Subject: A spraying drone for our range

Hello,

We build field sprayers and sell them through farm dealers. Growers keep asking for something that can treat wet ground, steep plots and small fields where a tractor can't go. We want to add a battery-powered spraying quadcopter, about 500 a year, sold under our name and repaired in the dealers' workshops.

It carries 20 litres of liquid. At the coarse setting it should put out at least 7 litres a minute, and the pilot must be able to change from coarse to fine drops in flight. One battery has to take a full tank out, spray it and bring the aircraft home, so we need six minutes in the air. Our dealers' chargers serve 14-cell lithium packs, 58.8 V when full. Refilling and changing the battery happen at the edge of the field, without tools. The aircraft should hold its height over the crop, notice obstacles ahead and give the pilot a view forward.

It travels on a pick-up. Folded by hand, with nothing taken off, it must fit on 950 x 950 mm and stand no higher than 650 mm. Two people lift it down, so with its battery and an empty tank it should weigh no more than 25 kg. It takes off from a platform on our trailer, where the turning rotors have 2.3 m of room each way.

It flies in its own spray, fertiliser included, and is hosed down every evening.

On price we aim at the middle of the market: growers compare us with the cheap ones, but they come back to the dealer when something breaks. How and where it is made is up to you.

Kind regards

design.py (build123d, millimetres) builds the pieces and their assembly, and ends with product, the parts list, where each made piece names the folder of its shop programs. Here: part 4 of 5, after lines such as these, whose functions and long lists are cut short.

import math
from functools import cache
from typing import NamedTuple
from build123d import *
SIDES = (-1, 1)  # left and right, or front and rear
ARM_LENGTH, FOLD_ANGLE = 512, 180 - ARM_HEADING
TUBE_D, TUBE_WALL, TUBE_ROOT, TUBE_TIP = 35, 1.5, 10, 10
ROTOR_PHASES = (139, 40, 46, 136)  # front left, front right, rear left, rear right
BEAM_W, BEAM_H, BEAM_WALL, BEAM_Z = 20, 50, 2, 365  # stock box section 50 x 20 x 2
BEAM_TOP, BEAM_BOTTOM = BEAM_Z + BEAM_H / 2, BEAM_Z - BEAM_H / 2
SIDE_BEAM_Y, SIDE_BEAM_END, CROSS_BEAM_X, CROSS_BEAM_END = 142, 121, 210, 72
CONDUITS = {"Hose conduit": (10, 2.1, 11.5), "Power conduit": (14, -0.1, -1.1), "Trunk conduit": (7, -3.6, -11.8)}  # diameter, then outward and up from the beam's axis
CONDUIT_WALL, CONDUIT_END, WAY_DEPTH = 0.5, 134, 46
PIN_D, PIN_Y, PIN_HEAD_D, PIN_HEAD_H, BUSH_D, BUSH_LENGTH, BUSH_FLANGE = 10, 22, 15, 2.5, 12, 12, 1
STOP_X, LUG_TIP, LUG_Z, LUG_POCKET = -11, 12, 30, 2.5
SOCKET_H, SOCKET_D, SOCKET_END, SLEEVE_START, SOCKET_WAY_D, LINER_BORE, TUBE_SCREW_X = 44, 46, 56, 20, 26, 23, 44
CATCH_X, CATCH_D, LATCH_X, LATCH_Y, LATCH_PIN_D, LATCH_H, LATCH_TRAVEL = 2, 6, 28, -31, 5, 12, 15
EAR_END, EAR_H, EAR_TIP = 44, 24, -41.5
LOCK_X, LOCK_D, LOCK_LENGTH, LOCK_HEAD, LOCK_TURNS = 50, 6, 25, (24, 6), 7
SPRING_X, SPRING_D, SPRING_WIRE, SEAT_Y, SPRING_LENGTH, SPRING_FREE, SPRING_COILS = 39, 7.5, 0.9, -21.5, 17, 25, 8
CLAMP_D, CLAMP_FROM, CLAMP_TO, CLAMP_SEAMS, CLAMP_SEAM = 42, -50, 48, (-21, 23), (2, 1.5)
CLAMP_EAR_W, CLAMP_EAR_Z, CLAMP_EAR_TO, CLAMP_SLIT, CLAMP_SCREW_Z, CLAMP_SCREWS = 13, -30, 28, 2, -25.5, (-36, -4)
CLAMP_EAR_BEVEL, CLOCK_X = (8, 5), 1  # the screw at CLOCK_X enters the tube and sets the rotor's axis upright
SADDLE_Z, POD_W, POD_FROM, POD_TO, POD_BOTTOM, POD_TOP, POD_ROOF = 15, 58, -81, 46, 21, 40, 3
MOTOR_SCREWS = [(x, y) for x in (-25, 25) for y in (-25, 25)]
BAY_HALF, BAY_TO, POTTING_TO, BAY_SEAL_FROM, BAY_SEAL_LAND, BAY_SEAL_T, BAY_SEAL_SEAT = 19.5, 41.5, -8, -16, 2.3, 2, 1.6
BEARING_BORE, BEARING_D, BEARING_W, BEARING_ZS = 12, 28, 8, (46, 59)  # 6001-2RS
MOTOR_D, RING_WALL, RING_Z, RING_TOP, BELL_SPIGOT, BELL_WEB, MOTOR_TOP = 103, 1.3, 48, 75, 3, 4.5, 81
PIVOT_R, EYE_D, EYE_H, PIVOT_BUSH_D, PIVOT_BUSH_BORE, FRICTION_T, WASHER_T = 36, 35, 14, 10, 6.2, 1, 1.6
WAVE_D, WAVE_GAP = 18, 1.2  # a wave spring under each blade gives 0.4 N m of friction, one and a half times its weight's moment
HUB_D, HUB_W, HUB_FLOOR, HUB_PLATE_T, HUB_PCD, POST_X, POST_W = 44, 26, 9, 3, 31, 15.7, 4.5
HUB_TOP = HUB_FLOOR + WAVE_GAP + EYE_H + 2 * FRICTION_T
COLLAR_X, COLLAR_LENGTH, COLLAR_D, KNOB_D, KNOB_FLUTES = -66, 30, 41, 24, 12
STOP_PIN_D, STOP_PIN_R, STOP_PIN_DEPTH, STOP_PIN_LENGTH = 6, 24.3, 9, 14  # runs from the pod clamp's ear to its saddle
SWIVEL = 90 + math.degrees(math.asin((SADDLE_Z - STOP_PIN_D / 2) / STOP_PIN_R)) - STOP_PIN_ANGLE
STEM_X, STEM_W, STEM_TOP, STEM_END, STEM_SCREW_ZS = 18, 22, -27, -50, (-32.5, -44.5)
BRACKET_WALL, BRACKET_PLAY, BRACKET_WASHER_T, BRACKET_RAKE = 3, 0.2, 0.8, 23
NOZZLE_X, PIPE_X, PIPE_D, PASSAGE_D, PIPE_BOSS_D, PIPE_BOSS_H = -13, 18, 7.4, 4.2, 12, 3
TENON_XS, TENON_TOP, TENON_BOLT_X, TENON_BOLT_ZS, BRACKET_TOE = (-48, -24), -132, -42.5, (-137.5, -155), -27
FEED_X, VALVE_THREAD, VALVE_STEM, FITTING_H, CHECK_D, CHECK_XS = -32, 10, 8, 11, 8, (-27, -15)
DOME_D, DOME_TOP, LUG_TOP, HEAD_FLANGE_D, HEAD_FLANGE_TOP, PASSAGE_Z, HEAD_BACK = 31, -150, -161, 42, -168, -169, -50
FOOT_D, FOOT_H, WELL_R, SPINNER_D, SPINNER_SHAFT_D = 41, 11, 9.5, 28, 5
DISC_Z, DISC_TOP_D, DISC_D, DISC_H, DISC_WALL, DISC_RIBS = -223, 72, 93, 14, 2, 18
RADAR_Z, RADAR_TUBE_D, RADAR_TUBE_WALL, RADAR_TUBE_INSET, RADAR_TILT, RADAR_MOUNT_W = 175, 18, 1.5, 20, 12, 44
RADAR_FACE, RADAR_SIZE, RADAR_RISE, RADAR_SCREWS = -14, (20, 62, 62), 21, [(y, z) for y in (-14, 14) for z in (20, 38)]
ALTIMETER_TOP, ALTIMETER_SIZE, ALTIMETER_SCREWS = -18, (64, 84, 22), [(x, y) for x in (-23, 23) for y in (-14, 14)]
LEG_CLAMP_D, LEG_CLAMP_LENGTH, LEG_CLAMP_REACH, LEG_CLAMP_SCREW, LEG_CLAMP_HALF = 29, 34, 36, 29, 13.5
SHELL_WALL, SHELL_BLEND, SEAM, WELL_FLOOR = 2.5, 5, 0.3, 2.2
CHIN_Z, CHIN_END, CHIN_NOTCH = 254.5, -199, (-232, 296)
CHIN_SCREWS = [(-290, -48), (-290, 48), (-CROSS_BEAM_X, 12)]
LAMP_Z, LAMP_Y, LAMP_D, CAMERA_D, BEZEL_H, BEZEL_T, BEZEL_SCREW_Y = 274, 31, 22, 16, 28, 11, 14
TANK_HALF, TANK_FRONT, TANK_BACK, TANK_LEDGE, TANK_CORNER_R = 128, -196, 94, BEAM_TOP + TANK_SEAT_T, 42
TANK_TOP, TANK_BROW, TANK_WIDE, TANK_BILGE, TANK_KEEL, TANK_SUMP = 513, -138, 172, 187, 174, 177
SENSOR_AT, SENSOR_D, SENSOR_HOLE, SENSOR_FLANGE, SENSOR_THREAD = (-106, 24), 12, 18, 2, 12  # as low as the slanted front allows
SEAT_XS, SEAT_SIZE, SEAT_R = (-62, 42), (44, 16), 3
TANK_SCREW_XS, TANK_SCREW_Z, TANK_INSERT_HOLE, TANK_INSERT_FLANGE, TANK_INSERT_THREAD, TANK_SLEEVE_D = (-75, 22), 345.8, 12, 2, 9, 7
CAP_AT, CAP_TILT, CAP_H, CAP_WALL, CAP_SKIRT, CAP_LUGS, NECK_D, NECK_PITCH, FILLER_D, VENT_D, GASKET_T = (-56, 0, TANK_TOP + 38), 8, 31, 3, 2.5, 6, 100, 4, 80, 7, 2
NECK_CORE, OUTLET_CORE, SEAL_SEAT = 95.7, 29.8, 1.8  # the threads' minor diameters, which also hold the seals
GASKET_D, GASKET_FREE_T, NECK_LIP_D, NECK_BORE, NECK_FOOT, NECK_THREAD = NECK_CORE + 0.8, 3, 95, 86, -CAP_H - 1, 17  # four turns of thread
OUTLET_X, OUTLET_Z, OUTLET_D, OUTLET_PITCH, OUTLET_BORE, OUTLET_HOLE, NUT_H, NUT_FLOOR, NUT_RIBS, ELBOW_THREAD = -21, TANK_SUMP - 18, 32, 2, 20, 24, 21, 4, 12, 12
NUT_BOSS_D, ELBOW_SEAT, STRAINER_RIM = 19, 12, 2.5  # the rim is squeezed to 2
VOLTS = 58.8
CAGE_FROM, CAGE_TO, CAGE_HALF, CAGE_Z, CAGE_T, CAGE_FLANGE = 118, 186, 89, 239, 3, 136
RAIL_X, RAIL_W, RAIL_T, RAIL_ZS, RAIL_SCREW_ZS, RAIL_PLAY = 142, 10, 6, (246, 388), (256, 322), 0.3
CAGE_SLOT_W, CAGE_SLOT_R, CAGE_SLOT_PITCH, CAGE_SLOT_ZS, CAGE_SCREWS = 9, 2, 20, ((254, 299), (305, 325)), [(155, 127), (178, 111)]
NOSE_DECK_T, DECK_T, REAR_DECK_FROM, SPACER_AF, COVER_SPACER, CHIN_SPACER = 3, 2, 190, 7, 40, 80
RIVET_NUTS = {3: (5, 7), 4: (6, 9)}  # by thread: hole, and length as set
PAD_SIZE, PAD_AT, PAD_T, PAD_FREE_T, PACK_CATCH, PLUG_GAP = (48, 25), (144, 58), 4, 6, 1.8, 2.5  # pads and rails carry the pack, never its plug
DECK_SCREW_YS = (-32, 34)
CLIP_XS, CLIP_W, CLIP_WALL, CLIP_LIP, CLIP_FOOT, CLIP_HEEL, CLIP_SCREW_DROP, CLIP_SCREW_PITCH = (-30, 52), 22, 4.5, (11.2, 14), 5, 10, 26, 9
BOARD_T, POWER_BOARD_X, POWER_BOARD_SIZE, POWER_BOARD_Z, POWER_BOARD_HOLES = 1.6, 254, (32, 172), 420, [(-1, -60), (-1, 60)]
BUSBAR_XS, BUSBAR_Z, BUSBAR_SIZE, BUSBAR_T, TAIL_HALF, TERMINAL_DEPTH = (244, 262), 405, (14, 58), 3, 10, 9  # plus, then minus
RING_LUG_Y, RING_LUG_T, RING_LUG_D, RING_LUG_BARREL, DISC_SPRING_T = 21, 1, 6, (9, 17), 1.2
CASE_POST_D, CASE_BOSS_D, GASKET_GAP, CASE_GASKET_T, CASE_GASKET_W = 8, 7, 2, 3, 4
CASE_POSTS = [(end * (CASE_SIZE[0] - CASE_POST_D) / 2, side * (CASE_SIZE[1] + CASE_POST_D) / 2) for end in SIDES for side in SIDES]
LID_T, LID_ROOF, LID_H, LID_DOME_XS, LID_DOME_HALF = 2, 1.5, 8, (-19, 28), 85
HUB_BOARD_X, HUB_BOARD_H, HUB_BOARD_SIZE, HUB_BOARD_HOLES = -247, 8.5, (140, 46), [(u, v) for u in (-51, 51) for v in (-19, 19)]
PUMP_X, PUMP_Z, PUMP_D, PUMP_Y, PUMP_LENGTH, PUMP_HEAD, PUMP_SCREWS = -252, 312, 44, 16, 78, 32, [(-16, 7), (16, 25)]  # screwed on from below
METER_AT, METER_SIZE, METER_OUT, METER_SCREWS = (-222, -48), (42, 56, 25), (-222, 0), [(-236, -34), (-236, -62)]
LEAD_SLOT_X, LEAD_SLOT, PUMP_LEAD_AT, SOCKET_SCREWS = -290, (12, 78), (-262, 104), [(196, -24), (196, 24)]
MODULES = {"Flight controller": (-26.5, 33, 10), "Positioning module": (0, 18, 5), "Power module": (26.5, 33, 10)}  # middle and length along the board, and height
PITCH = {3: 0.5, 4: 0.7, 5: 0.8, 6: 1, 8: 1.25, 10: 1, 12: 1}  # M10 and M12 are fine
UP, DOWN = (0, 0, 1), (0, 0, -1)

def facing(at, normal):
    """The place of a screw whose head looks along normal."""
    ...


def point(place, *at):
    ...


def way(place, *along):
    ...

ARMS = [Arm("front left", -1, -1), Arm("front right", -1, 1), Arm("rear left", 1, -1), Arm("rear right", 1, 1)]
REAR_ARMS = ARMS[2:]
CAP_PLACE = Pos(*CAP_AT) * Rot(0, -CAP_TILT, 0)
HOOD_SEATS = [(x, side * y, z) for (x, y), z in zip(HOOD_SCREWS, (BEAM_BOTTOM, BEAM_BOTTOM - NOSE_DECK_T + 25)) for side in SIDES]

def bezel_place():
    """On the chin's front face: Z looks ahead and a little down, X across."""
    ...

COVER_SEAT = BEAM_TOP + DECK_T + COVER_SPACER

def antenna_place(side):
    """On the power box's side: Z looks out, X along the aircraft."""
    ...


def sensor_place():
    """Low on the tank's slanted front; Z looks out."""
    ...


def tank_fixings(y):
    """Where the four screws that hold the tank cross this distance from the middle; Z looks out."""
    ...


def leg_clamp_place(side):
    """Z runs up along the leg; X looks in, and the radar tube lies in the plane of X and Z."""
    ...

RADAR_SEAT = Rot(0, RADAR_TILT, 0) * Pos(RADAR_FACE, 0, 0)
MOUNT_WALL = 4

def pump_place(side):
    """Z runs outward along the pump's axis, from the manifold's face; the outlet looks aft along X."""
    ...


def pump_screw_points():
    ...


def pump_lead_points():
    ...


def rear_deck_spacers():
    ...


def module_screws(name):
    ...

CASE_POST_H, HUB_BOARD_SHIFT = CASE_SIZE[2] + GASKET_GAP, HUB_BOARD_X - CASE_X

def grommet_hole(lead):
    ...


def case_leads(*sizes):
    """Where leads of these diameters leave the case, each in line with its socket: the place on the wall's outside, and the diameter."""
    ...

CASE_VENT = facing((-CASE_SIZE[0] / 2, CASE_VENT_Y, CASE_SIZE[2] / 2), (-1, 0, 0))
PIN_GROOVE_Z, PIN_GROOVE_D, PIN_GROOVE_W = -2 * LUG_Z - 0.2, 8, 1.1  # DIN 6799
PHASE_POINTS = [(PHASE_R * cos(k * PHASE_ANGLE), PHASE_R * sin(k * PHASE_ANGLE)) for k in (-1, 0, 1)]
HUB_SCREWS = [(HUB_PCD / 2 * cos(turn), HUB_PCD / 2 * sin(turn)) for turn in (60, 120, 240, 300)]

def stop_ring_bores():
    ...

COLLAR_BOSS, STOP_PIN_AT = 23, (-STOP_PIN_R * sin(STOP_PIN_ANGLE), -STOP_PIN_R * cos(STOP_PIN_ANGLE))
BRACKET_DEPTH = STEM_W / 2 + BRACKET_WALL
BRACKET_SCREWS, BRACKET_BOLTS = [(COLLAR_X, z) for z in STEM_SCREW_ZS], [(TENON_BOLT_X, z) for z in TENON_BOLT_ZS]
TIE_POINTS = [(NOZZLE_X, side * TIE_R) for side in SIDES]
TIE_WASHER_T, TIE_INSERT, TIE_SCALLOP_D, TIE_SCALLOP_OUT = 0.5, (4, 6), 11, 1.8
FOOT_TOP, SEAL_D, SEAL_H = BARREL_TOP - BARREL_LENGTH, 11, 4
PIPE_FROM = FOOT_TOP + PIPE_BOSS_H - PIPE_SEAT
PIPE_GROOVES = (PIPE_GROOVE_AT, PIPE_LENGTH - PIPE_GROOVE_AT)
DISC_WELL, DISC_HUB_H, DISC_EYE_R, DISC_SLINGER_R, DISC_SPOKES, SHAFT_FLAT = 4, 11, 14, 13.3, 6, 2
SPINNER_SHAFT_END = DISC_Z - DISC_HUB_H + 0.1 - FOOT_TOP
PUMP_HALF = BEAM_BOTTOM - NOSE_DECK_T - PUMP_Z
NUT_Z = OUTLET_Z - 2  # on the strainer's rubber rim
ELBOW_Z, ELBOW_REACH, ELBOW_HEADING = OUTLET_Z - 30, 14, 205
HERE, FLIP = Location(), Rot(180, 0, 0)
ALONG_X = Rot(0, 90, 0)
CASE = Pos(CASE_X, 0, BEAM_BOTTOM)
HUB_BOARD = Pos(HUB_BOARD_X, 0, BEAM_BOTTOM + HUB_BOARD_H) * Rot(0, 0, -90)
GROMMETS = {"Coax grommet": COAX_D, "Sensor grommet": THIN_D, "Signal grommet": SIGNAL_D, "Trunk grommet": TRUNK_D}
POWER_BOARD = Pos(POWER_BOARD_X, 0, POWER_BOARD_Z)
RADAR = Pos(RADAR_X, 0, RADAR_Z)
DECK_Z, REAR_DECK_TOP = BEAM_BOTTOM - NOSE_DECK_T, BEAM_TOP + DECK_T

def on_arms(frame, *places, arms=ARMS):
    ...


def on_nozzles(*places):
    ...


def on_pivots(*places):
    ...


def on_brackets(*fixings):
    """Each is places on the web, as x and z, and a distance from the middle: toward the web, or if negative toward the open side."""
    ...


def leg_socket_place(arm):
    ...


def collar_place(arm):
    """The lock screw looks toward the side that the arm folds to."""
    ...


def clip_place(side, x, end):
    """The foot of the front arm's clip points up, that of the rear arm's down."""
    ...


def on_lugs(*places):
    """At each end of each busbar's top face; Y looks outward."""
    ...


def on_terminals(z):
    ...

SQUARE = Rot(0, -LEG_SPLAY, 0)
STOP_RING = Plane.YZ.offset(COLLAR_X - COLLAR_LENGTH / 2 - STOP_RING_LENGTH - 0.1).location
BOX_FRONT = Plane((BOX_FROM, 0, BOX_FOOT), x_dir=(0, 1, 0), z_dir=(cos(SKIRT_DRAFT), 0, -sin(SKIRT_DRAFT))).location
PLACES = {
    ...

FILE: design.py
    "Radar tube screw": [leg_clamp_place(side) * SQUARE * facing((LEG_CLAMP_SCREW, -side * (RADAR_TUBE_D / 2 + 5), 0), (0, -side, 0)) for side in SIDES],
    "Radar tube": [RADAR * Rot(90, 0, 0)],
    "Radar mount": [RADAR],
    "Mount set screw": [RADAR * facing((RADAR_TUBE_D / 2 + 6, side * 12, 0), (1, 0, 0)) for side in SIDES],
    "Obstacle radar": [RADAR * RADAR_SEAT],
    "Altimeter": [RADAR * Pos(0, 0, ALTIMETER_TOP)],
    "Radar screw": [RADAR * Pos(x, y, ALTIMETER_TOP + MOUNT_WALL) for x, y in ALTIMETER_SCREWS] + [RADAR * RADAR_SEAT * facing((MOUNT_WALL, y, z), (1, 0, 0)) for y, z in RADAR_SCREWS],
    # Folds
    "Arm socket": on_arms("hinge"),
    "Hinge bush": on_arms("hinge", *(Pos(0, PIN_Y, 0) * turn * Pos(0, 0, SOCKET_H / 2) for turn in (HERE, FLIP))),
    "Hinge pin": [arm.node * Pos(0, arm.hand * PIN_Y, LUG_Z) for arm in ARMS],
    "Pin clip": [arm.node * Pos(0, arm.hand * PIN_Y, LUG_Z + PIN_GROOVE_Z - 1.05) for arm in ARMS],
    "Catch pin": on_arms("hinge", Pos(CATCH_X, LATCH_Y, -LUG_Z)),
    "Latch": on_arms("hinge", Pos(LATCH_X, LATCH_Y, 0)),
    "Latch pin": on_arms("hinge", Pos(LATCH_X, LATCH_Y, -EAR_H / 2)),
    "Latch spring": on_arms("hinge", facing((SPRING_X, SEAT_Y, 0), (0, -1, 0))),
    "Lock screw": on_arms("hinge", facing((LOCK_X, SEAT_Y - LOCK_LENGTH, 0), (0, -1, 0))),
    "Fold liner": on_arms("node", Pos(STOP_X, 0, 0) * ALONG_X),
    "Front tube": on_arms("pod", arms=ARMS[:2]),
    "Rear left tube": [ARMS[2].pod],
    "Rear right tube": [ARMS[3].pod],
    "Tube screw": on_arms("node", *(facing((TUBE_SCREW_X, 0, up * SOCKET_H / 2), (0, 0, up)) for up in SIDES)),
    # Pods and motors
    "Pod clamp": on_arms("pod"),
    "Pod clamp screw": on_arms("pod", *(facing((x, -CLAMP_EAR_W / 2, CLAMP_SCREW_Z), (0, -1, 0)) for x in CLAMP_SCREWS)),
    "Clocking screw": on_arms("pod", Pos(CLOCK_X, 0, POD_BOTTOM)),
    "Controller housing": on_arms("pod"),
    **{name: on_arms("pod") for name in ("Speed controller", "Potting")},
    "Bay seal": [arm.pod * Pos(0, 0, POD_BOTTOM + BAY_SEAL_T * (1 - arm.hand) / 2) * Rot(90 * (1 - arm.hand), 0, 0) for arm in ARMS],
    "Motor screw": on_arms("pod", *(Pos(x, y, SADDLE_Z) * FLIP for x, y in MOTOR_SCREWS)),
    "Lamp cap": on_arms("pod", Plane.YZ.offset(CLAMP_TO).location),
    "Arm lamp": on_arms("pod", Plane.YZ.offset(CLAMP_TO).location),
    "Motor base": on_arms("pod"),
    "Phase bush": on_arms("pod", *(Pos(x, y, 0) for x, y in PHASE_POINTS)),
    "Stator": on_arms("pod"),
    "Bearing outer ring": on_arms("pod", *(Pos(0, 0, z) for z in BEARING_ZS)),
    "Bearing inner ring": on_arms("pod", *(Pos(0, 0, z) for z in BEARING_ZS)),
    **{name: on_arms("pod", Pos(0, 0, BEARING_ZS[0] + BEARING_W)) for name in ("Bearing spacer", "Shaft spacer")},
    **{name: on_arms("hub", Pos(0, 0, -MOTOR_TOP)) for name in ("Motor bell", "Magnet ring", "Motor shaft")},
    "Shaft washer": on_arms("pod", Pos(0, 0, BEARING_ZS[0] - WASHER_T)),
    "Shaft screw": on_arms("pod", Pos(0, 0, BEARING_ZS[0] - WASHER_T) * FLIP),
    # Propellers: the four hub screws carry the torque, the shaft and its screw only the lift
    "Propeller hub": on_arms("hub"),
    "Hub screw": on_arms("hub", *(Pos(x, y, HUB_FLOOR) for x, y in HUB_SCREWS)),
    "Hub plate": on_arms("hub", Pos(0, 0, HUB_TOP)),
    "Blade bush": on_pivots(HERE),
    "Wave spring": on_pivots(HERE),
    "Friction washer": on_pivots(Pos(0, 0, WAVE_GAP), Pos(0, 0, WAVE_GAP + FRICTION_T + EYE_H)),
    "Blade washer": on_pivots(Pos(0, 0, HUB_TOP - HUB_FLOOR + HUB_PLATE_T)),
    "Blade bolt": on_pivots(Pos(0, 0, HUB_TOP - HUB_FLOOR + HUB_PLATE_T + WASHER_T)),
    "Blade insert": on_pivots(Pos(0, 0, WAVE_GAP + FRICTION_T)),
    **{name: [pivot * Pos(0, 0, WAVE_GAP + FRICTION_T + EYE_H / 2) for arm in ARMS if arm.hand == hand for pivot in arm.pivots] for name, hand in (("Clockwise blade", 1), ("Anticlockwise blade", -1))},
    # Nozzles
    "Stop ring": on_nozzles(STOP_RING),
    "Stop ring screw": on_nozzles(STOP_RING * facing(stop_ring_bores()[0].at, (-1, 0, 0))),
    "Port grommet": [arm.pod * Rot(90 * (1 + arm.hand), 0, 0) for arm in REAR_ARMS],
    "Nozzle collar": [collar_place(arm) for arm in REAR_ARMS],
    **{name: [collar_place(arm) * facing((0, TUBE_D / 2 + 6, 0), (0, 1, 0)) for arm in REAR_ARMS] for name in ("Collar screw", "Collar knob")},
    "Stop pin": [collar_place(arm) * facing((arm.hand * (COLLAR_LENGTH / 2 - STOP_PIN_DEPTH), *STOP_PIN_AT), (arm.hand, 0, 0)) for arm in REAR_ARMS],
    "Left bracket": [ARMS[2].pod],
    "Right bracket": [ARMS[3].pod],
    "Bracket washer": on_brackets((BRACKET_SCREWS + BRACKET_BOLTS, BRACKET_DEPTH), (BRACKET_BOLTS, -STEM_W / 2)),
    "Bracket screw": on_brackets((BRACKET_SCREWS, BRACKET_DEPTH + BRACKET_WASHER_T)),
    "Bracket bolt": on_brackets((BRACKET_BOLTS, BRACKET_DEPTH + BRACKET_WASHER_T)),
    "Bracket nut": on_brackets((BRACKET_BOLTS, -STEM_W / 2 - BRACKET_WASHER_T)),
    "Nozzle head": on_nozzles(),
    "Hose fitting": on_nozzles(Pos(FEED_X, 0, TENON_TOP)),
    "Check valve": on_nozzles(Pos(CHECK_XS[1], 0, PASSAGE_Z) * ALONG_X),
    "Bleed valve": on_nozzles(Plane((HEAD_BACK, 0, PASSAGE_Z), x_dir=(0, -1, 0), z_dir=(-1, 0, 0)).location),
    **{name: on_nozzles(Pos(NOZZLE_X, 0, FOOT_TOP)) for name in ("Nozzle barrel", "Nozzle foot", "Disc motor", "Disc motor shaft")},
    "Shaft seal": on_nozzles(Pos(NOZZLE_X, 0, FOOT_TOP - SEAL_H)),
    "Foot plug": on_nozzles(facing((PIPE_X + 10, 0, FOOT_TOP - FOOT_H + 4.5), (1, 0, 0))),
    "Nozzle pipe": on_nozzles(Pos(PIPE_X, 0, PIPE_FROM)),
    "Pipe ring": on_nozzles(*(Pos(PIPE_X, 0, PIPE_FROM + z) for z in PIPE_GROOVES)),
    **{name: on_nozzles(*(Pos(x, y, z) for x, y in TIE_POINTS)) for name, z in (("Tie insert", FOOT_TOP), ("Tie washer", HEAD_FLANGE_TOP), ("Tie screw", HEAD_FLANGE_TOP + TIE_WASHER_T))},
    "Spray disc": on_nozzles(Pos(NOZZLE_X, 0, DISC_Z)),
    "Disc washer": on_nozzles(Pos(NOZZLE_X, 0, DISC_Z - DISC_HUB_H) * FLIP),
    "Disc screw": on_nozzles(Pos(NOZZLE_X, 0, DISC_Z - DISC_HUB_H - 0.5) * FLIP),
    # Tank and liquid
    "Tank": [HERE],
    "Tank seat": [Pos(x, side * (SIDE_BEAM_Y - 2), BEAM_TOP) for side in SIDES for x in SEAT_XS],
    "Tank insert": tank_fixings(TANK_HALF),
    "Tank sleeve": tank_fixings(SIDE_BEAM_Y + BEAM_W / 2),
    "Tank screw": tank_fixings(SIDE_BEAM_Y + BEAM_W / 2 + 1),
    "Filler neck": [CAP_PLACE],
    "Outlet boss": [Pos(OUTLET_X, 0, 0)],
    "Tank cap": [CAP_PLACE],
    "Cap gasket": [CAP_PLACE * Pos(0, 0, -CAP_WALL - GASKET_FREE_T)],
    "Cap vent": [CAP_PLACE],
    "Strainer": [Pos(OUTLET_X, 0, NUT_Z)],
    "Outlet nut": [Pos(OUTLET_X, 0, NUT_Z)],
    "Outlet elbow": [Pos(OUTLET_X, 0, NUT_Z - ELBOW_SEAT) * Rot(0, 0, ELBOW_HEADING)],
    "Sensor boss": [sensor_place()],
    "Level sensor": [sensor_place() * Pos(0, 0, SENSOR_FLANGE)],
    "Flow meter": [HERE],
    "Meter screw": [Pos(*at, CHIN_Z + SHELL_WALL) for at in METER_SCREWS],
    "Manifold": [Pos(PUMP_X, 0, PUMP_Z)],
    "Pump": [pump_place(side) for side in SIDES],
    "Pump rotor": [pump_place(side) for side in SIDES],
    "Pump screw": [Pos(*at, PUMP_Z - PUMP_HALF) * FLIP for at in pump_screw_points()],
    "Pump nut": [Pos(*at, BEAM_BOTTOM) for at in pump_screw_points()],
    # Nose
    "Nose deck": [Pos(0, 0, DECK_Z)],
    "Deck screw": [Pos(-CROSS_BEAM_X, y, DECK_Z) * FLIP for y in DECK_SCREW_YS],
    "Grommet": [Pos(LEAD_SLOT_X, 0, DECK_Z)],
    "Deck grommet": [Pos(*at, BEAM_BOTTOM) for at in pump_lead_points()],
    "Hood nut": [Pos(x, y, DECK_Z) * FLIP for x, y, _ in HOOD_SEATS[:2]],
    "Hood standoff": [Pos(x, y, DECK_Z) for x, y, _ in HOOD_SEATS[2:]],
    "Chin nut": [Pos(*at, BEAM_BOTTOM) for at in CHIN_SCREWS[:2]],
    "Chin spacer": [Pos(*at, DECK_Z) * FLIP for at in CHIN_SCREWS],
    "Chin": [HERE],
    "Chin screw": [Pos(*at, CHIN_Z) * FLIP for at in CHIN_SCREWS],
    "Lamp bezel": [bezel_place()],
    "Bezel screw": [bezel_place() * Pos(side * BEZEL_SCREW_Y, 0, -SHELL_WALL) * FLIP for side in SIDES],
    "Camera": [bezel_place() * Pos(0, 0, 2)],
    "Head lamp": [bezel_place() * Pos(side * LAMP_Y, 0, 2) for side in SIDES],
    "Hood": [HERE],
    "Shell screw": [Pos(x, y, z + WELL_FLOOR) for x, y, z in HOOD_SEATS] + [Pos(x, y, COVER_SEAT + WELL_FLOOR) for x, y in rear_deck_spacers()],
    "Board case": [CASE],
    **{name: [CASE * place for place, _ in case_leads(d)] for name, d in GROMMETS.items()},
    "Case vent": [CASE * CASE_VENT],
    "Case gasket": [CASE * Pos(0, 0, CASE_POST_H - CASE_GASKET_T)],
    "Case lid": [CASE * Pos(0, 0, CASE_POST_H)],

    "Case screw": [CASE * Pos(*at, -NOSE_DECK_T) * FLIP for at in CASE_POSTS] + [CASE * Pos(*at, CASE_POST_H + LID_T) for at in CASE_POSTS],
    "Hub board": [HUB_BOARD],
    **{name: [HUB_BOARD * Pos(0, 0, BOARD_T)] for name in MODULES},
    "Module screw": [HUB_BOARD * Pos(*at, 0) * FLIP for name in MODULES for at in module_screws(name)],
    "Board screw": [HUB_BOARD * Pos(u, v, BOARD_T) for u, v in HUB_BOARD_HOLES] + [POWER_BOARD * Pos(u, v, BOARD_T) for u, v in POWER_BOARD_HOLES],
    "Satellite antenna": [Pos(-CROSS_BEAM_X, 0, BEAM_TOP)],
    # Tail
    "Battery cage": [HERE],
    "Cage screw": [Pos(x, side * y, BEAM_BOTTOM - CAGE_T) * FLIP for x, y in CAGE_SCREWS for side in SIDES],
    "Battery pad": [Pos(PAD_AT[0], side * PAD_AT[1], CAGE_Z + CAGE_T) for side in SIDES],
    "Battery rail": [Pos(RAIL_X, side * (CAGE_HALF - RAIL_T / 2), 0) for side in SIDES],
    "Rail screw": [facing((RAIL_X, side * (CAGE_HALF + CAGE_T), z), (0, side, 0)) for side in SIDES for z in RAIL_SCREW_ZS],
    "Rear deck": [Pos(0, 0, BEAM_TOP)],
    "Board standoff": [Pos(POWER_BOARD_X + u, v, BEAM_TOP) for u, v in POWER_BOARD_HOLES],
    "Cover spacer": [Pos(x, y, REAR_DECK_TOP) for x, y in rear_deck_spacers()],
    "Rear deck screw": [Pos(x, y, BEAM_TOP) * FLIP for x, y in rear_deck_spacers() + SOCKET_SCREWS],
    "Battery socket": [HERE],
    "Power board": [POWER_BOARD],
    "Box mat": [Pos(0, 0, REAR_DECK_TOP)],
    "Busbar": on_terminals(BUSBAR_Z),
    "Busbar nut": on_lugs(Pos(0, 0, -BUSBAR_T) * FLIP),
    "Terminal post": on_terminals(BUSBAR_Z + BUSBAR_T),
    "Ring lug": on_lugs(Pos(0, 0, RING_LUG_T) * Rot(0, 180, 0), Pos(0, 0, RING_LUG_T)),
    "Disc spring": on_lugs(Pos(0, 0, 2 * RING_LUG_T)) + on_terminals(POWER_BOARD_Z + BOARD_T),
    "Terminal screw": on_lugs(Pos(0, 0, 2 * RING_LUG_T + DISC_SPRING_T)) + on_terminals(POWER_BOARD_Z + BOARD_T + DISC_SPRING_T),
    "Power box": [HERE],
    "Lead seal": [BOX_FRONT * Pos(0, 0, SHELL_WALL)],
    "Radio unit": [antenna_place(side) for side in SIDES],
    "Rear cover": [HERE],
    "Battery": [HERE],
}


def copies(name, piece):
    return [place * piece for place in PLACES[name]]


# ---- The product's tables
ALUMINIUM, SHEET = "aluminium 6061-T6", "aluminium 5052-H32"
NYLON = "PA6-GF30"
BLACK_METAL, DARK_PAINT, BLACK_STEEL, STAINLESS, CARBON = "black anodised", "#333436 paint", "blackened steel", "stainless steel", "#26272a plastic"
WHITE_PLASTIC, BLACK_PLASTIC, GREY_PLASTIC, LIGHT_GREY = "#f4f4f4 plastic", "#1f2022 plastic", "#55575a plastic", "#c2c4c8 plastic"


def made(folder, material, finish, **more):
    return {"folder": folder, "material": material, "finish": finish, **more}


def bought(name, finish=None, material=None, grams=None, **more):
    return {key: value for key, value in {"bought": name, "finish": finish, "material": material, "grams": grams, **more}.items() if value}


def black_screw(name):
    """Black oxide on stainless, as the aircraft flies in its own spray."""
    return bought(name, BLACK_STEEL, "stainless steel 304")


def tapped(d, start, end, male=False):
    return {"male": male, "d": d, "pitch": PITCH[d], "from": start, "to": end}


def thread(d, pitch, start, end, male):
    return {"male": male, "d": d, "pitch": pitch, "from": (0, 0, start), "to": (0, 0, end)}


def spacer_threads(d, length, stud):
    return [tapped(d, (0, 0, 0), (0, 0, -stud), male=True), tapped(d, (0, 0, length), (0, 0, length - 9))]


def module_threads(name):
    return [tapped(3, (*at, 0), (*at, 9)) for at in module_screws(name)]


def socket_threads():
    terminals = [tapped(5, (x, 0, BUSBAR_Z), (x, 0, BUSBAR_Z - TERMINAL_DEPTH)) for x in BUSBAR_XS]
    return terminals + [tapped(3, (*at, REAR_DECK_TOP), (*at, REAR_DECK_TOP + 8)) for at in SOCKET_SCREWS]


POST_LENGTH = POWER_BOARD_Z - BUSBAR_Z - BUSBAR_T
PIECES = {
    "Side beam": made("side_beam", ALUMINIUM, BLACK_METAL),
    "Cross beam": made("cross_beam", ALUMINIUM, BLACK_METAL),
    "Front left node": made("front_left_node", ALUMINIUM, BLACK_METAL),
    "Front right node": made("front_right_node", ALUMINIUM, BLACK_METAL),
    "Rear left node": made("rear_left_node", ALUMINIUM, BLACK_METAL),
    "Rear right node": made("rear_right_node", ALUMINIUM, BLACK_METAL),
    "Beam screw": black_screw("ISO7380 M5x10"),
    "Side beam screw": black_screw("ISO7380 M5x8"),
    **{name: bought(f"nylon tube {d} x {d - 2 * CONDUIT_WALL:g}, {2 * CONDUIT_END} long, with eased ends", BLACK_PLASTIC, "PA6", round(0.45 * d, 1)) for name, (d, *_) in CONDUITS.items()},
    "Hose bush": bought("nylon bush 13 x 12 x 12", BLACK_PLASTIC, "PA6", 0.3),
    **{name: bought(f"knurled rivet nut M{d} with flush head", STAINLESS, "stainless steel 304", grams, threads=[tapped(d, (0, 0, 0), (0, 0, -RIVET_NUTS[d][1]))]) for name, d, grams in (("Rivet nut", 4, 1.1), ("Clip nut", 3, 0.7))},
    "Arm clip": made("arm_clip", "acetal (POM)", BLACK_PLASTIC),
    "Clip screw": black_screw("ISO7380 M3x10"),
    "Skid": made("skid", "stainless steel 304", DARK_PAINT),
    "Foot sleeve": made("foot_sleeve", "rubber EPDM", "black rubber"),
    "Leg socket": made("leg_socket", ALUMINIUM, BLACK_METAL),
    "Leg screw": black_screw("ISO4762 M4x12"),
    "Front leg bolt": black_screw("ISO4762 M5x12"),
    "Rear leg bolt": black_screw("ISO4762 M5x18"),
    "Leg clamp": made("leg_clamp", ALUMINIUM, BLACK_METAL),
    "Leg clamp set screw": bought("ISO4026 M6x6", STAINLESS, "stainless steel 304"),
    "Radar tube screw": bought("ISO4026 M4x5", STAINLESS, "stainless steel 304"),
    "Radar tube": made("radar_tube", "aluminium 6063-T6", BLACK_METAL),
    "Radar mount": made("radar_mount", "aluminium 6063-T6", BLACK_METAL),
    "Mount set screw": bought("ISO4026 M5x6", STAINLESS, "stainless steel 304"),
    "Obstacle radar": bought("obstacle radar 24 GHz, CAN, 12 V 2 W", GREY_PLASTIC, "PC", 90, threads=[tapped(3, (0, y, z), (-7, y, z)) for y, z in RADAR_SCREWS]),
    "Altimeter": bought("height radar 24 GHz, CAN, 12 V 2 W", GREY_PLASTIC, "PC", 110, threads=[tapped(3, (x, y, 0), (x, y, -7)) for x, y in ALTIMETER_SCREWS]),
    "Radar screw": black_screw("ISO7380 M3x10"),
    "Arm socket": made("arm_socket", ALUMINIUM, BLACK_METAL),
    "Hinge bush": bought("flanged plain bearing 10 x 12 x 12", "grey plastic", "acetal (POM)", 1),
    "Hinge pin": made("hinge_pin", "stainless steel 303", STAINLESS),
    "Pin clip": bought("DIN6799 8", STAINLESS, "stainless steel 304"),
    "Catch pin": bought("hardened dowel pin ISO 8734, 6 x 60", STAINLESS, "stainless steel 420", 13),
    "Latch": made("latch", "aluminium 7075-T6", BLACK_METAL),
    "Latch pin": bought("hardened dowel pin ISO 8734, 5 x 24", STAINLESS, "stainless steel 420", 3.6),
    "Latch spring": made("latch_spring", "stainless steel 304", STAINLESS),
    "Lock screw": bought("thumb screw M6 x 25 with a fluted nylon head and a locking patch", BLACK_PLASTIC, "stainless steel 304", 9, threads=[tapped(LOCK_D, (0, 0, 0), (0, 0, -LOCK_LENGTH), male=True)]),
    "Fold liner": bought("nylon bush 26 x 23 x 21 with rounded ends", BLACK_PLASTIC, "PA6", 2.7),
    "Front tube": bought("carbon fibre tube 35 x 32 with a clear glass ply outside, 512 long, drilled", CARBON, "carbon fibre", 125),  # the ply keeps the carbon off the aluminium
    "Rear left tube": bought("carbon fibre tube 35 x 32 with a clear glass ply outside, 512 long, drilled, port on the left", CARBON, "carbon fibre", 124),
    "Rear right tube": bought("carbon fibre tube 35 x 32 with a clear glass ply outside, 512 long, drilled, port on the right", CARBON, "carbon fibre", 124),
    "Tube screw": black_screw("ISO7380 M5x6"),
    "Pod clamp": made("pod_clamp", "aluminium 6063-T6", BLACK_METAL),
    "Pod clamp screw": black_screw("ISO4762 M4x12"),
    "Clocking screw": black_screw("ISO7380 M4x5"),
    "Controller housing": made("controller_housing", ALUMINIUM, BLACK_METAL),
    "Speed controller": bought("potted field-oriented speed controller, 14S 63 V, 120 A, CAN, with 5.5 mm bullet sockets and a 12 V lamp output", BLACK_PLASTIC, "epoxy", 105),
    "Potting": bought("two-part polyurethane potting resin", BLACK_PLASTIC, "polyurethane", 12),
    "Bay seal": made("bay_seal", "rubber EPDM", "black rubber"),
    "Motor screw": black_screw("ISO4762 M4x30"),
    "Lamp cap": made("lamp_cap", "PC", "clear"),
    "Arm lamp": bought("LED module 30 mm, 12 V 1 W", "white plastic", "FR4", 5),
    "Motor base": made("motor_base", ALUMINIUM, BLACK_METAL),
    "Phase bush": bought("flanged sealing bush for a 4.5 mm lead in a 7.5 mm hole, 10 long", "black rubber", "silicone", 0.4),
    "Stator": bought("frameless brushless motor 9616, 105 rpm/V, 58.8 V 3600 W", "copper", "copper", 480),
    "Bearing outer ring": bought("BEARING 6001"),
    "Bearing inner ring": bought("BEARING 6001"),
    "Bearing spacer": made("bearing_spacer", ALUMINIUM, "aluminium"),
    "Shaft spacer": made("shaft_spacer", ALUMINIUM, "aluminium"),
    "Motor bell": made("motor_bell", ALUMINIUM, BLACK_METAL),
    "Magnet ring": bought("frameless brushless motor 9616, 105 rpm/V, 58.8 V 3600 W", "#3a3b3d paint", "steel", 150),
    "Motor shaft": made("motor_shaft", "stainless steel 303", STAINLESS),
    "Shaft washer": bought("washer 6.4 x 16 x 1.6", STAINLESS, "stainless steel 304", 2),
    "Shaft screw": bought("ISO7380 M6x12", STAINLESS, "stainless steel 304"),
    "Propeller hub": made("propeller_hub", ALUMINIUM, BLACK_METAL),
    "Hub screw": black_screw("ISO4762 M3x14"),
    "Hub plate": made("hub_plate", ALUMINIUM, BLACK_METAL),
    "Blade bush": made("blade_bush", "stainless steel 303", STAINLESS),
    "Friction washer": bought("nylon washer 10.5 x 20 x 1", BLACK_PLASTIC, "PA6", 0.3),
    "Wave spring": bought("wave spring 10.5 x 18, free height 2.8, 100 N at 1.2", STAINLESS, "stainless spring steel 301", 0.5),
    "Blade washer": bought("washer 6.4 x 16 x 1.6", BLACK_STEEL, "stainless steel 304", 2),
    "Blade bolt": black_screw("ISO7380 M6x30"),
    "Blade insert": made("blade_insert", ALUMINIUM, BLACK_METAL),
    "Clockwise blade": made("clockwise_blade", "carbon fibre", CARBON),
    "Anticlockwise blade": made("anticlockwise_blade", "carbon fibre", CARBON),
    "Stop ring": made("stop_ring", ALUMINIUM, BLACK_METAL),
    "Stop ring screw": black_screw("ISO4762 M3x12"),
    "Port grommet": bought("oval grommet 32 x 15 for a 35 mm tube", "black rubber", "rubber EPDM", 1),
    "Nozzle collar": made("nozzle_collar", ALUMINIUM, BLACK_METAL),
    "Collar screw": bought("socket cap screw M5 x 6 with nylon tip", STAINLESS, "stainless steel 316", 2.5, threads=[tapped(5, (0, 0, 0), (0, 0, -6), male=True)]),
    "Collar knob": bought("press-on fluted thumb knob 24 mm for an M5 cap screw", BLACK_PLASTIC, "acetal (POM)", 2.5),
    "Stop pin": bought("slotted spring pin ISO 8752, 6 x 14, hardened", STAINLESS, "stainless steel 420", 2),
    "Left bracket": made("left_bracket", NYLON, BLACK_PLASTIC),
    "Right bracket": made("right_bracket", NYLON, BLACK_PLASTIC),
    "Bracket washer": black_screw("ISO7089 M4"),
    "Bracket screw": black_screw("ISO7380 M4x12"),
    "Bracket bolt": black_screw("ISO7380 M4x35"),
    "Bracket nut": black_screw("ISO10511 M4"),
    "Nozzle head": made("nozzle_head", "acetal (POM)", BLACK_PLASTIC),
    "Hose fitting": bought("push-in fitting M10 x 1 for 8 mm hose", BLACK_PLASTIC, "PP", 2, threads=[tapped(VALVE_THREAD, (0, 0, 0), (0, 0, -VALVE_STEM), male=True)]),
    "Check valve": bought("press-in check valve cartridge 8 x 12 with FKM seal, opens at 0.2 bar", WHITE_PLASTIC, "acetal (POM)", 0.6),
    "Bleed valve": bought("bleed valve M10 x 1, banjo type", BLACK_PLASTIC, "PP", 6, threads=[tapped(VALVE_THREAD, (0, 0, 0), (0, 0, -VALVE_STEM), male=True)]),
    "Nozzle barrel": made("nozzle_barrel", ALUMINIUM, "aluminium"),
    "Nozzle foot": made("nozzle_foot", "acetal (POM)", BLACK_PLASTIC),
    "Disc motor": bought("sealed brushless motor 2834 with driver and socket, 58.8 V 250 W", "steel", "steel", 65),
    "Disc motor shaft": bought("sealed brushless motor 2834 with driver and socket, 58.8 V 250 W", "steel", "steel", 25, threads=[tapped(3, (0, 0, SPINNER_SHAFT_END), (0, 0, SPINNER_SHAFT_END + 8))]),
    "Shaft seal": bought("radial shaft seal 5 x 11 x 4", "black rubber", "rubber FKM", 1),
    "Foot plug": bought("ISO4026 M5x5", STAINLESS, "stainless steel 316"),
    "Nozzle pipe": made("nozzle_pipe", "stainless steel 316", STAINLESS),
    "Pipe ring": bought("ORING 6x1", "black rubber", "rubber FKM"),
    "Tie insert": bought("INSERT M3x6"),
    "Tie washer": black_screw("ISO7089 M3"),
    "Tie screw": black_screw("ISO4762 M3x50"),
    "Spray disc": made("spray_disc", "acetal (POM)", GREY_PLASTIC),
    "Disc washer": bought("ISO7089 M3", STAINLESS, "stainless steel 316"),
    "Disc screw": bought("ISO7380 M3x6", STAINLESS, "stainless steel 316"),
    "Tank": made("tank", "HDPE", WHITE_PLASTIC),
    "Filler neck": bought("spin-weld neck, male thread 100 x 4", WHITE_PLASTIC, "HDPE", 50, threads=[thread(NECK_D, NECK_PITCH, NECK_FOOT + NECK_THREAD, NECK_FOOT, True)]),
    "Outlet boss": bought("spin-weld fitting, male thread 32 x 2", WHITE_PLASTIC, "HDPE", 9, threads=[thread(OUTLET_D, OUTLET_PITCH, OUTLET_Z, TANK_SUMP - 2, True)]),
    "Tank seat": made("tank_seat", "rubber EPDM", "black rubber"),
    "Tank insert": bought("blind spin-weld insert with a brass thread M5", WHITE_PLASTIC, "HDPE", 4, threads=[tapped(5, (0, 0, TANK_INSERT_FLANGE), (0, 0, TANK_INSERT_FLANGE - TANK_INSERT_THREAD))]),
    "Tank sleeve": bought("flanged spacer 7 x 5.3 x 22", BLACK_STEEL, "stainless steel 304", 3.4),
    "Tank screw": black_screw("ISO7380 M5x30"),
    "Tank cap": made("tank_cap", "PP", BLACK_PLASTIC, threads=[thread(NECK_D, NECK_PITCH, -CAP_WALL - SEAL_SEAT, -CAP_H, False)]),
    "Cap gasket": made("cap_gasket", "foam", "black rubber"),
    "Cap vent": bought("snap-in rubber breather valve for a 7 mm hole", "black rubber", "rubber FKM", 2),
    "Strainer": bought("cone strainer 50 mesh with rubber rim, 30 mm", STAINLESS, "rubber FKM", 6),
    "Outlet nut": made("outlet_nut", "PP", BLACK_PLASTIC, threads=[thread(OUTLET_D, OUTLET_PITCH, SEAL_SEAT, NUT_H - NUT_FLOOR, False), thread(ELBOW_THREAD, 1, -ELBOW_SEAT, 0, False)]),
    "Outlet elbow": bought("swivel push-in elbow M12 x 1 with O-ring, for 10 mm hose", BLACK_PLASTIC, "PBT-GF30", 12, threads=[thread(ELBOW_THREAD, 1, 0, ELBOW_SEAT, True)]),
    "Sensor boss": bought("spin-weld fitting, female thread 12 x 1", WHITE_PLASTIC, "HDPE", 2, threads=[tapped(SENSOR_D, (0, 0, SENSOR_FLANGE), (0, 0, SENSOR_FLANGE - SENSOR_THREAD))]),
    "Level sensor": bought("optical level sensor M12 x 1 with seal, 12 V", BLACK_PLASTIC, "PPSU", 6, threads=[tapped(SENSOR_D, (0, 0, 0), (0, 0, -SENSOR_THREAD), male=True)]),
    "Flow meter": bought("electromagnetic flow meter 10 L/min with push-in ports, 12 V 1 W", BLACK_PLASTIC, "PP", 95, threads=[tapped(3, (*at, CHIN_Z), (*at, CHIN_Z - 8)) for at in METER_SCREWS]),
    "Meter screw": black_screw("ISO7380 M3x10"),
    "Manifold": bought("push-in tee 14 x 10 x 14", BLACK_PLASTIC, "PP", 12),
    "Pump": bought("brushless motor with driver and diaphragm pump head, push-in ports, 4 L/min, 58.8 V 50 W", BLACK_PLASTIC, "PA6-GF30", 210),
    "Pump rotor": bought("brushless motor with driver and diaphragm pump head, push-in ports, 4 L/min, 58.8 V 50 W", "steel", "steel", 80),
    "Pump screw": black_screw("ISO4762 M4x55"),
    "Pump nut": bought("CLINCH M4"),
    "Nose deck": made("nose_deck", ALUMINIUM, BLACK_METAL),
    "Deck screw": black_screw("ISO7380 M4x12"),
    "Grommet": bought("oval grommet 78 x 12", "black rubber", "rubber EPDM", 1.4),
    "Deck grommet": bought("sealing grommet for a 3 mm lead in a 5.5 mm hole", "black rubber", "silicone", 0.1),
    "Hood nut": bought("CLINCH M3"),
    "Hood standoff": bought("STANDOFF M3x25"),
    "Chin nut": bought("CLINCH M4"),
    "Chin spacer": bought("hexagon spacer M4 x 80, male and female", "aluminium", ALUMINIUM, 9, threads=spacer_threads(4, CHIN_SPACER, 10)),
    "Chin": made("chin", "ASA", BLACK_PLASTIC),
    "Chin screw": black_screw("ISO7380 M4x10"),
    "Lamp bezel": made("lamp_bezel", ALUMINIUM, BLACK_METAL),
    "Bezel screw": black_screw("ISO7380 M3x8"),
    "Camera": bought("pilot camera 16 mm with single-pair Ethernet, 12 V 2 W", "#101418 plastic", "glass", 8),
    "Head lamp": bought("LED spot lamp 22 mm, 12 V 3 W", "#9a9da0 plastic", "glass", 9),
    "Hood": made("hood", "ASA", LIGHT_GREY),
    "Shell screw": black_screw("ISO7380 M3x8"),
    "Board case": made("board_case", ALUMINIUM, BLACK_METAL),
    **{name: bought(f"sealing grommet for a {d} mm lead in a {grommet_hole(d):g} mm hole", "black rubber", "silicone", 0.1) for name, d in GROMMETS.items()},
    "Case vent": bought("self-adhesive membrane vent 10 mm on a polyester ring, watertight", "white plastic", "PET", 0.05),  # the barometer breathes through it
    "Case gasket": made("case_gasket", "foam", "black rubber"),
    "Case lid": made("case_lid", ALUMINIUM, BLACK_METAL),
    "Case screw": black_screw("ISO7380 M3x8"),
    "Hub board": made("hub_board", "FR4", "green"),
    "Flight controller": bought("sealed plug-in flight controller with damped gyroscopes and accelerometers, barometer and two isolated CAN ports, 5 V 3 W", "#24405c paint", ALUMINIUM, 30, threads=module_threads("Flight controller")),
    "Power module": bought("plug-in converter module 63 V to 12 V 4 A", "#24405c paint", ALUMINIUM, 34, threads=module_threads("Power module")),
    "Positioning module": bought("plug-in RTK receiver with compass, 5 V 1 W", "#24405c paint", ALUMINIUM, 10, threads=module_threads("Positioning module")),
    "Module screw": black_screw("ISO7380 M3x8"),
    "Board screw": black_screw("ISO7380 M3x6"),
    "Satellite antenna": bought("self-adhesive GNSS patch antenna 28 mm", "white plastic", "ASA", 14),
    "Battery cage": made("battery_cage", SHEET, "#55575a paint"),
    "Cage screw": black_screw("ISO7380 M4x8"),
    "Battery pad": made("battery_pad", "foam", "black rubber"),
    "Battery rail": made("battery_rail", ALUMINIUM, BLACK_METAL),
    "Rail screw": black_screw("ISO7380 M4x8"),
    "Rear deck": made("rear_deck", ALUMINIUM, BLACK_METAL),
    "Board standoff": bought("STANDOFF M3x30"),
    "Cover spacer": bought("hexagon spacer M3 x 40, tapped through", "aluminium", ALUMINIUM, 2, threads=[tapped(3, (0, 0, 0), (0, 0, COVER_SPACER))]),
    "Rear deck screw": black_screw("ISO7380 M3x8"),
    "Battery socket": bought("anti-spark blade socket with floating contacts and M5 terminals, 63 V, 200 A and 400 A peak", "#d9a520 plastic", "PA6-GF30 V0", 110, threads=socket_threads()),
    "Power board": made("power_board", "FR4", "green"),
    "Busbar": made("busbar", "copper", "copper"),
    "Box mat": made("box_mat", "foam", "black rubber"),
    "Busbar nut": bought("CLINCH M5"),
    "Terminal post": bought("hexagon spacer M5 x 12, male and female", "brass", "brass C360", 9, threads=spacer_threads(5, POST_LENGTH, 10)),
    "Ring lug": bought("tinned ring lug M5 for 6 mm2", "steel", "copper", 2),
    "Disc spring": bought("conical spring washer DIN 6796 M5", STAINLESS, "stainless spring steel 301", 0.7),
    "Terminal screw": bought("ISO7380 M5x10", STAINLESS, "stainless steel 304"),
    "Power box": made("power_box", "PC-ABS V0", "#3c3d40 plastic"),
    "Lead seal": made("lead_seal", "rubber EPDM", "black rubber"),
    "Radio unit": bought("radio link with antenna, CAN and single-pair Ethernet, 58.8 V 2 W, self-adhesive", BLACK_PLASTIC, "ASA", 14),
    "Rear cover": made("rear_cover", "ASA", LIGHT_GREY),
    "Battery": bought("cased lithium battery pack 14S 18 Ah 58.8 V, 25 C, with protection, thermistor, fuse and power button", "#dcdcdc plastic", "PC-ABS V0", 6000),
}


def named(name, *numbers):
    """Copies by their numbers, or all of them."""
    return [f"{name}-{number}" for number in numbers or range(1, len(PLACES[name]) + 1)]


def share(unit, units, *names):
    """Of each piece, the copies that belong to one of several like units."""
    index, count = units.index(unit), lambda name: len(PLACES[name]) // len(units)
    return [copy for name in names for copy in named(name)[index * count(name) : (index + 1) * count(name)]]


def of(arm, *names):
    return share(arm, ARMS, *names)


def of_nozzle(arm, *names):
    return share(arm, REAR_ARMS, *names)


def tube_of(arm):
    return f"{arm.name.capitalize()} tube-1" if arm.end > 0 else f"Front tube-{ARMS.index(arm) + 1}"


def node_of(arm):
    return f"{arm.name.capitalize()} node-1"


def blades_of(arm):
    return share(arm, [other for other in ARMS if other.hand == arm.hand], "Clockwise blade" if arm.hand > 0 else "Anticlockwise blade")


def bracket_of(arm):
    return "Right bracket-1" if arm.side > 0 else "Left bracket-1"


def beams_of(arm):
    return share(arm.side, SIDES, "Side beam") + share(arm.end, SIDES, "Cross beam")


def clip_of(arm):
    return f"Arm clip-{arm.side + 2 + (arm.end > 0)}"


# ---- What moves, and how
PUMPS = ("left pump", "right pump")
BLADE_SWING, PARKED_BLADE, PARKED_SPLAY, JAW_ROOT, JAW_GIVE = (-111.5, 111.5), 90, 24, (-17, 10), 7.7
UNLOCKED = 360 * LOCK_TURNS


def blade_names(arm):
    return [f"{arm.name} blade {number}" for number in (1, 2)]


def bodies():
    table = {"frame": []}
    for arm in ARMS:
        table[f"{arm.name} arm"] = [tube_of(arm), *of(arm, "Arm socket", "Hinge bush", "Latch pin", "Latch spring", "Fold liner", "Tube screw", "Pod clamp", "Pod clamp screw", "Clocking screw",
                                                      "Controller housing", "Speed controller", "Potting", "Bay seal", "Motor screw", "Lamp cap", "Arm lamp", "Motor base", "Phase bush", "Stator", "Bearing outer ring", "Bearing spacer")]
        table[f"{arm.name} latch"] = of(arm, "Latch")
        table[f"{arm.name} lock"] = of(arm, "Lock screw")
        table[f"{arm.name} rotor"] = of(arm, "Motor bell", "Magnet ring", "Motor shaft", "Bearing inner ring", "Shaft spacer", "Shaft washer", "Shaft screw", "Propeller hub", "Hub screw",
                                        "Hub plate", "Blade bush", "Wave spring", "Friction washer", "Blade washer", "Blade bolt")
        table |= {name: pair for name, *pair in zip(blade_names(arm), blades_of(arm), of(arm, "Blade insert"))}
    for arm in REAR_ARMS:
        table[f"{arm.name} arm"] += of_nozzle(arm, "Stop ring", "Stop ring screw", "Port grommet")
        table[f"{arm.name} nozzle"] = of_nozzle(arm, "Nozzle collar", "Collar screw", "Collar knob", "Stop pin", "Bracket washer", "Bracket screw", "Bracket bolt", "Bracket nut",
                                                "Nozzle head", "Hose fitting", "Check valve", "Bleed valve", "Nozzle barrel", "Nozzle foot", "Disc motor", "Shaft seal", "Foot plug",
                                                "Nozzle pipe", "Pipe ring", "Tie insert", "Tie washer", "Tie screw") + [bracket_of(arm)]
        table[f"{arm.name} disc"] = of_nozzle(arm, "Disc motor shaft", "Spray disc", "Disc washer", "Disc screw")
    return table | {pump: share(pump, PUMPS, "Pump rotor") for pump in PUMPS} | {"cap": ["Tank cap-1", "Cap gasket-1", "Cap vent-1"]}


def joins():
    table = []
    for arm in ARMS:
        pair = lambda name, holder, how: [[copy, of(arm, holder)[0], how] for copy in of(arm, name)]
        table += pair("Hinge bush", "Arm socket", "press") + pair("Latch pin", "Arm socket", "press") + pair("Pin clip", "Hinge pin", "snap") + pair("Bearing inner ring", "Motor shaft", "press")
        table += pair("Speed controller", "Controller housing", "glue") + pair("Lamp cap", "Pod clamp", "glue") + pair("Arm lamp", "Lamp cap", "glue")
        table += pair("Stator", "Motor base", "glue") + pair("Bearing outer ring", "Motor base", "press") + pair("Magnet ring", "Motor bell", "glue") + pair("Motor shaft", "Motor bell", "press")
        table += pair("Fold liner", "Arm socket", "glue") + pair("Phase bush", "Motor base", "press") + pair("Potting", "Controller housing", "glue") + pair("Bay seal", "Pod clamp", "glue")
        table += [[blade, insert, "overmould"] for blade, insert in zip(blades_of(arm), of(arm, "Blade insert"))]
        table += [[*of(arm, "Catch pin"), node_of(arm), "press"], [tube_of(arm), *of(arm, "Arm socket"), "glue"], [*of(arm, "Pod clamp"), tube_of(arm), "clamp"]]
        table += [[*of(arm, "Leg socket"), *share(arm.side, SIDES, "Skid"), "clamp"], *([copy, node_of(arm), "glue"] for copy in beams_of(arm) + share(arm.side, SIDES, *CONDUITS))]
    for arm in REAR_ARMS:
        table += [[*of_nozzle(arm, "Stop ring"), tube_of(arm), "clamp"], [*of_nozzle(arm, "Disc motor", "Nozzle barrel"), "glue"], [*of_nozzle(arm, "Shaft seal", "Nozzle foot"), "press"]]
        table += [[*of_nozzle(arm, "Stop pin", "Nozzle collar"), "press"], [*of_nozzle(arm, "Collar knob", "Collar screw"), "press"], [*of_nozzle(arm, "Port grommet"), tube_of(arm), "glue"]]
        table += [[*of_nozzle(arm, "Check valve", "Nozzle head"), "press"], *([insert, *of_nozzle(arm, "Nozzle foot"), "press"] for insert in of_nozzle(arm, "Tie insert"))]
    for side in SIDES:
        table += [[sleeve, *share(side, SIDES, "Skid"), "press"] for sleeve in share(side, SIDES, "Foot sleeve")]
        table += [[seat, *share(side, SIDES, "Side beam"), "glue"] for seat in share(side, SIDES, "Tank seat")]
        table += [[nut, *share(side, SIDES, "Side beam"), "crimp"] for nut in share(side, SIDES, "Clip nut")]
        table += [[*share(side, SIDES, "Hose bush"), node_of(ARMS[side > 0]), "glue"]]
    table += [[nut, *share(x, BUSBAR_XS, "Busbar"), "press"] for x in BUSBAR_XS for nut in share(x, BUSBAR_XS, "Busbar nut")]
    for names, holder, how in [(("Hood nut", "Hood standoff", "Chin nut", "Pump nut"), "Nose deck", "press"), (("Grommet", "Deck grommet"), "Nose deck", "snap"), (("Board standoff",), "Rear deck", "press"),
                               (GROMMETS, "Board case", "snap"), (("Case vent",), "Board case", "glue"), (("Case gasket",), "Case lid", "glue"),
                               (("Camera", "Head lamp"), "Lamp bezel", "glue"), (("Cap gasket",), "Tank cap", "press"), (("Cap vent",), "Tank cap", "snap"),
                               (("Filler neck", "Outlet boss", "Sensor boss", "Tank insert"), "Tank", "weld"), (("Rivet nut",), "Cross beam", "crimp"),
                               (("Pump",), "Manifold", "press"),  # the tee's push-in collets grip the pumps' stems
                               (("Radio unit", "Lead seal"), "Power box", "glue"), (("Box mat",), "Rear deck", "glue"), (("Satellite antenna",), "Cross beam", "glue"),
                               (("Battery pad",), "Battery cage", "glue"), (("Battery",), "Rear deck", "snap")]:
        table += [[copy, f"{holder}-1", how] for name in names for copy in named(name)]
    return table


def parked():
    """Ready to fold: nozzles swung up, the rear blades laid together along their arms, the front ones pointing away."""
    pose = {f"{arm.name} nozzle": SWIVEL for arm in REAR_ARMS}
    for arm in ARMS:
        wanted = arm.heading + (180 + arm.hand * PARKED_SPLAY if arm.end > 0 else 0) - PARKED_BLADE
        pose[f"{arm.name} rotor"] = -arm.hand * (wanted - ROTOR_PHASES[ARMS.index(arm)]) % 360
        pose |= dict(zip(blade_names(arm), (PARKED_BLADE, -PARKED_BLADE)))
    return pose


def hinge(name, on, moves, at, axis, **more):
    return {"name": name, "type": "hinge", "on": on, "moves": moves, "at": at, "axis": axis, **more}


def joints():
    table = []
    for arm in ARMS:
        limb, rotor, latch, lock = (f"{arm.name} {part}" for part in ("arm", "rotor", "latch", "lock"))
        upright = way(arm.hinge, *UP)
        first = parked() | {lock: UNLOCKED, latch: LATCH_TRAVEL} | {f"{rear.name} fold": FOLD_ANGLE for rear in REAR_ARMS if arm.end < 0 and rear.side == arm.side}
        table += [
            hinge(f"{arm.name} fold", "frame", limb, point(arm.hinge, 0, PIN_Y, 0), upright, range=[0, FOLD_ANGLE], after=first, holds_by=of(arm, "Latch", "Catch pin")),
            hinge(latch, limb, latch, point(arm.hinge, LATCH_X, LATCH_Y, 0), upright, range=[0, LATCH_TRAVEL], after={lock: UNLOCKED}),
            {"name": lock, "type": "screw", "on": latch, "moves": lock, "at": point(arm.hinge, LOCK_X, LATCH_Y, 0), "axis": way(arm.hinge, 0, -1, 0), "pitch": PITCH[LOCK_D], "range": [0, LOCK_LENGTH // PITCH[LOCK_D] * 360], "comes_out": True},
            hinge(rotor, limb, rotor, point(arm.pod, 0, 0, MOTOR_TOP), (0, 0, -arm.hand)),
        ]
        for name, pivot, insert, washer in zip(blade_names(arm), arm.pivots, of(arm, "Blade insert"), of(arm, "Friction washer")[::2]):
            table.append(hinge(name, rotor, name, point(pivot, 0, 0, 0), UP, range=BLADE_SWING, holds_by=[washer, insert]))
    for arm in REAR_ARMS:
        nozzle, spinner = f"{arm.name} nozzle", f"{arm.name} disc"
        table.append(hinge(nozzle, f"{arm.name} arm", nozzle, point(arm.pod, COLLAR_X, 0, 0), way(arm.pod, -arm.hand, 0, 0), range=[0, SWIVEL], holds_by=[*of_nozzle(arm, "Collar screw"), tube_of(arm)]))
        table.append(hinge(spinner, nozzle, spinner, point(arm.pod, NOZZLE_X, 0, DISC_Z), DOWN))
    table += [hinge(pump, "frame", pump, point(pump_place(side), 0, 0, PUMP_HEAD), (0, side, 0)) for pump, side in zip(PUMPS, SIDES)]
    return table + [{"name": "cap", "type": "screw", "on": "frame", "moves": "cap", "at": CAP_AT, "axis": way(CAP_PLACE, *UP), "pitch": NECK_PITCH, "range": [0, CAP_H // NECK_PITCH * 360], "comes_out": True}]


def stops():
    table = []
    for arm in ARMS:
        table += [{"joint": f"{arm.name} fold", "at": 0, "between": [*of(arm, "Arm socket"), node_of(arm)]}, {"joint": f"{arm.name} fold", "at": FOLD_ANGLE, "between": [tube_of(arm), clip_of(arm)]},
                  {"joint": f"{arm.name} latch", "at": 0, "between": of(arm, "Latch", "Catch pin")}, {"joint": f"{arm.name} latch", "at": LATCH_TRAVEL, "between": of(arm, "Latch", "Arm socket")},
                  {"joint": f"{arm.name} lock", "at": 0, "between": of(arm, "Lock screw", "Arm socket")}]
    return table + [{"joint": f"{arm.name} nozzle", "at": end, "between": [*of_nozzle(arm, "Stop pin"), *of(arm, "Pod clamp")]} for arm in REAR_ARMS for end in (0, SWIVEL)]


def jaws():
    """Each clip's two jaws, which the tube bends open on its way in and out."""
    return [(f"{arm.name} clip jaw {number}", arm, side) for arm in ARMS for number, side in enumerate(SIDES, 1)]


def limbs():
    (x, y), reach, table = JAW_ROOT, TUBE_D / 2 + CLIP_WALL + 0.5, []
    for name, arm, side in jaws():
        place, (low, high) = clip_place(arm.side, CLIP_XS[arm.end > 0], arm.end), sorted((side * y, side * reach))
        table.append({"name": name, "of": clip_of(arm), "box": [[-reach, low, -CLIP_W], [reach, high, CLIP_W]], "at": point(place, x, side * y, 0), "axis": way(place, 0, 0, side), "range": [0, JAW_GIVE]})
    return table


def springs():
    seat = lambda arm, depth: point(arm.hinge, SPRING_X, SEAT_Y - depth, 0)
    return [{"copy": of(arm, "Latch spring")[0], "from": [f"{arm.name} arm", seat(arm, 0)], "to": [f"{arm.name} latch", seat(arm, SPRING_LENGTH)]} for arm in ARMS]


def drives():
    """All are direct drives; speeds in degrees a second. A rotor's motor gives 0.091 N m an ampere, and needs 4.4 N m to hover with a full tank.
    A disc's motor draws its 250 W only at the peak. Its rated torque throws 4 L/min at 3300 rpm, 1.5 at 8800 and 0.8 at 15000; its peak, 4 L/min at 7900."""
    table = [{"joint": f"{arm.name} rotor", "by": of(arm, "Stator", "Magnet ring"), "rated": 5, "peak": 9, "speed": 4300 * 6} for arm in ARMS]
    table += [{"joint": f"{arm.name} disc", "by": of_nozzle(arm, "Disc motor", "Disc motor shaft"), "rated": 0.05, "peak": 0.12, "speed": 15000 * 6} for arm in REAR_ARMS]
    return table + [{"joint": pump, "by": share(pump, PUMPS, "Pump", "Pump rotor"), "rated": 0.13, "peak": 0.3, "speed": 3500 * 6} for pump in PUMPS]


def show():
    turning = {drive["joint"]: 720 for drive in drives()}
    laid = {joint: angle + turning.get(joint, 0) for joint, angle in parked().items()}
    unlocked, unlatched = {f"{arm.name} lock": UNLOCKED for arm in ARMS}, {f"{arm.name} latch": LATCH_TRAVEL for arm in ARMS}
    folds = [{"move": {f"{arm.name} fold": FOLD_ANGLE}, "seconds": 0.5} for arm in sorted(ARMS, key=lambda arm: (arm.side, -arm.end))]
    tucked = {f"{arm.name} rotor": laid[f"{arm.name} rotor"] + 180 - PARKED_SPLAY for arm in ARMS[:2]}
    return [{"move": turning, "seconds": 3, "steady": True, "light": True}, {"move": laid | unlocked, "seconds": 1}, {"move": unlatched, "seconds": 0.3},
            *folds, {"move": tucked, "seconds": 0.5}]

def spec():
    sprays = [{"of": "water", "bar": 3, "in": point(arm.pod, FEED_X, 0, TENON_TOP + FITTING_H - 2), "out": point(arm.pod, NOZZLE_X + WELL_R, 0, FOOT_TOP - FOOT_H + 1), "bore": 4} for arm in REAR_ARMS]
    loads = [{"on": of(arm, "Motor base")[0], "newtons": 210, "way": UP} for arm in ARMS[::2]]
    return {"grams": 22000, "volts": VOLTS, "flows": sprays, "loads": loads}


# ---- Order of assembly
AHEAD, AFT = (-1, 0, 0), (1, 0, 0)


def put(copies, along=None, travel=None, **more):
    return {"put": [copies] if isinstance(copies, str) else copies, **({"from": along, "travel": travel} if along else {}), **more}


def driven(copies, travel=30):
    """Screws and the like go in along their own axes: one step for each direction."""
    steps = {}
    for copy in copies:
        name, number = copy.rsplit("-", 1)
        steps.setdefault(tuple(round(c, 6) + 0 for c in way(PLACES[name][int(number) - 1], *UP)), []).append(copy)
    return [put(like, along, travel) for along, like in steps.items()]


def built(name, steps, along=None, travel=None):
    """A group that is built aside, and the step that puts it in."""
    return [{"group": name, "steps": steps}, put(f"@{name}", along, travel)]


def frame_steps():
    """It is bonded in a jig. The conduits stand out of the side beams, so that the rear nodes go onto them in plain view."""
    corners = lambda arms: [put(node_of(arm), (0, arm.side, 0), 40) for arm in arms]
    front = [put("Cross beam-1"), *driven(named("Rivet nut"), 15), *corners(ARMS[:2]), *driven(named("Hose bush"), 25)]
    sides = [*driven([copy for name in CONDUITS for copy in named(name)], 50), put(named("Side beam"), AFT, 270), *driven(named("Clip nut"), 15)]
    screws = named("Beam screw")
    return [*front, *sides, *built("tail", [put("Cross beam-2"), *corners(REAR_ARMS)], AFT, 50), *driven(screws[:4] + screws[8:] + named("Side beam screw")),
            *(put(share(side, SIDES, "Arm clip"), (0, side, 0), 20) for side in SIDES), *driven(named("Clip screw"))]


def skid_steps(side):
    mine, legs = lambda *names: share(side, SIDES, *names), [arm for arm in ARMS if arm.side == side]
    steps = [put(mine("Skid")), *({"put": [sleeve], "along": mine("Skid")[0]} for sleeve in mine("Foot sleeve")), put(mine("Leg clamp"), way(leg_socket_place(legs[0]), *UP), 160)]
    return steps + driven([socket for arm in legs for socket in of(arm, "Leg socket")], 45) + driven([*mine("Leg clamp set screw"), *(screw for arm in legs for screw in of(arm, "Leg screw"))])
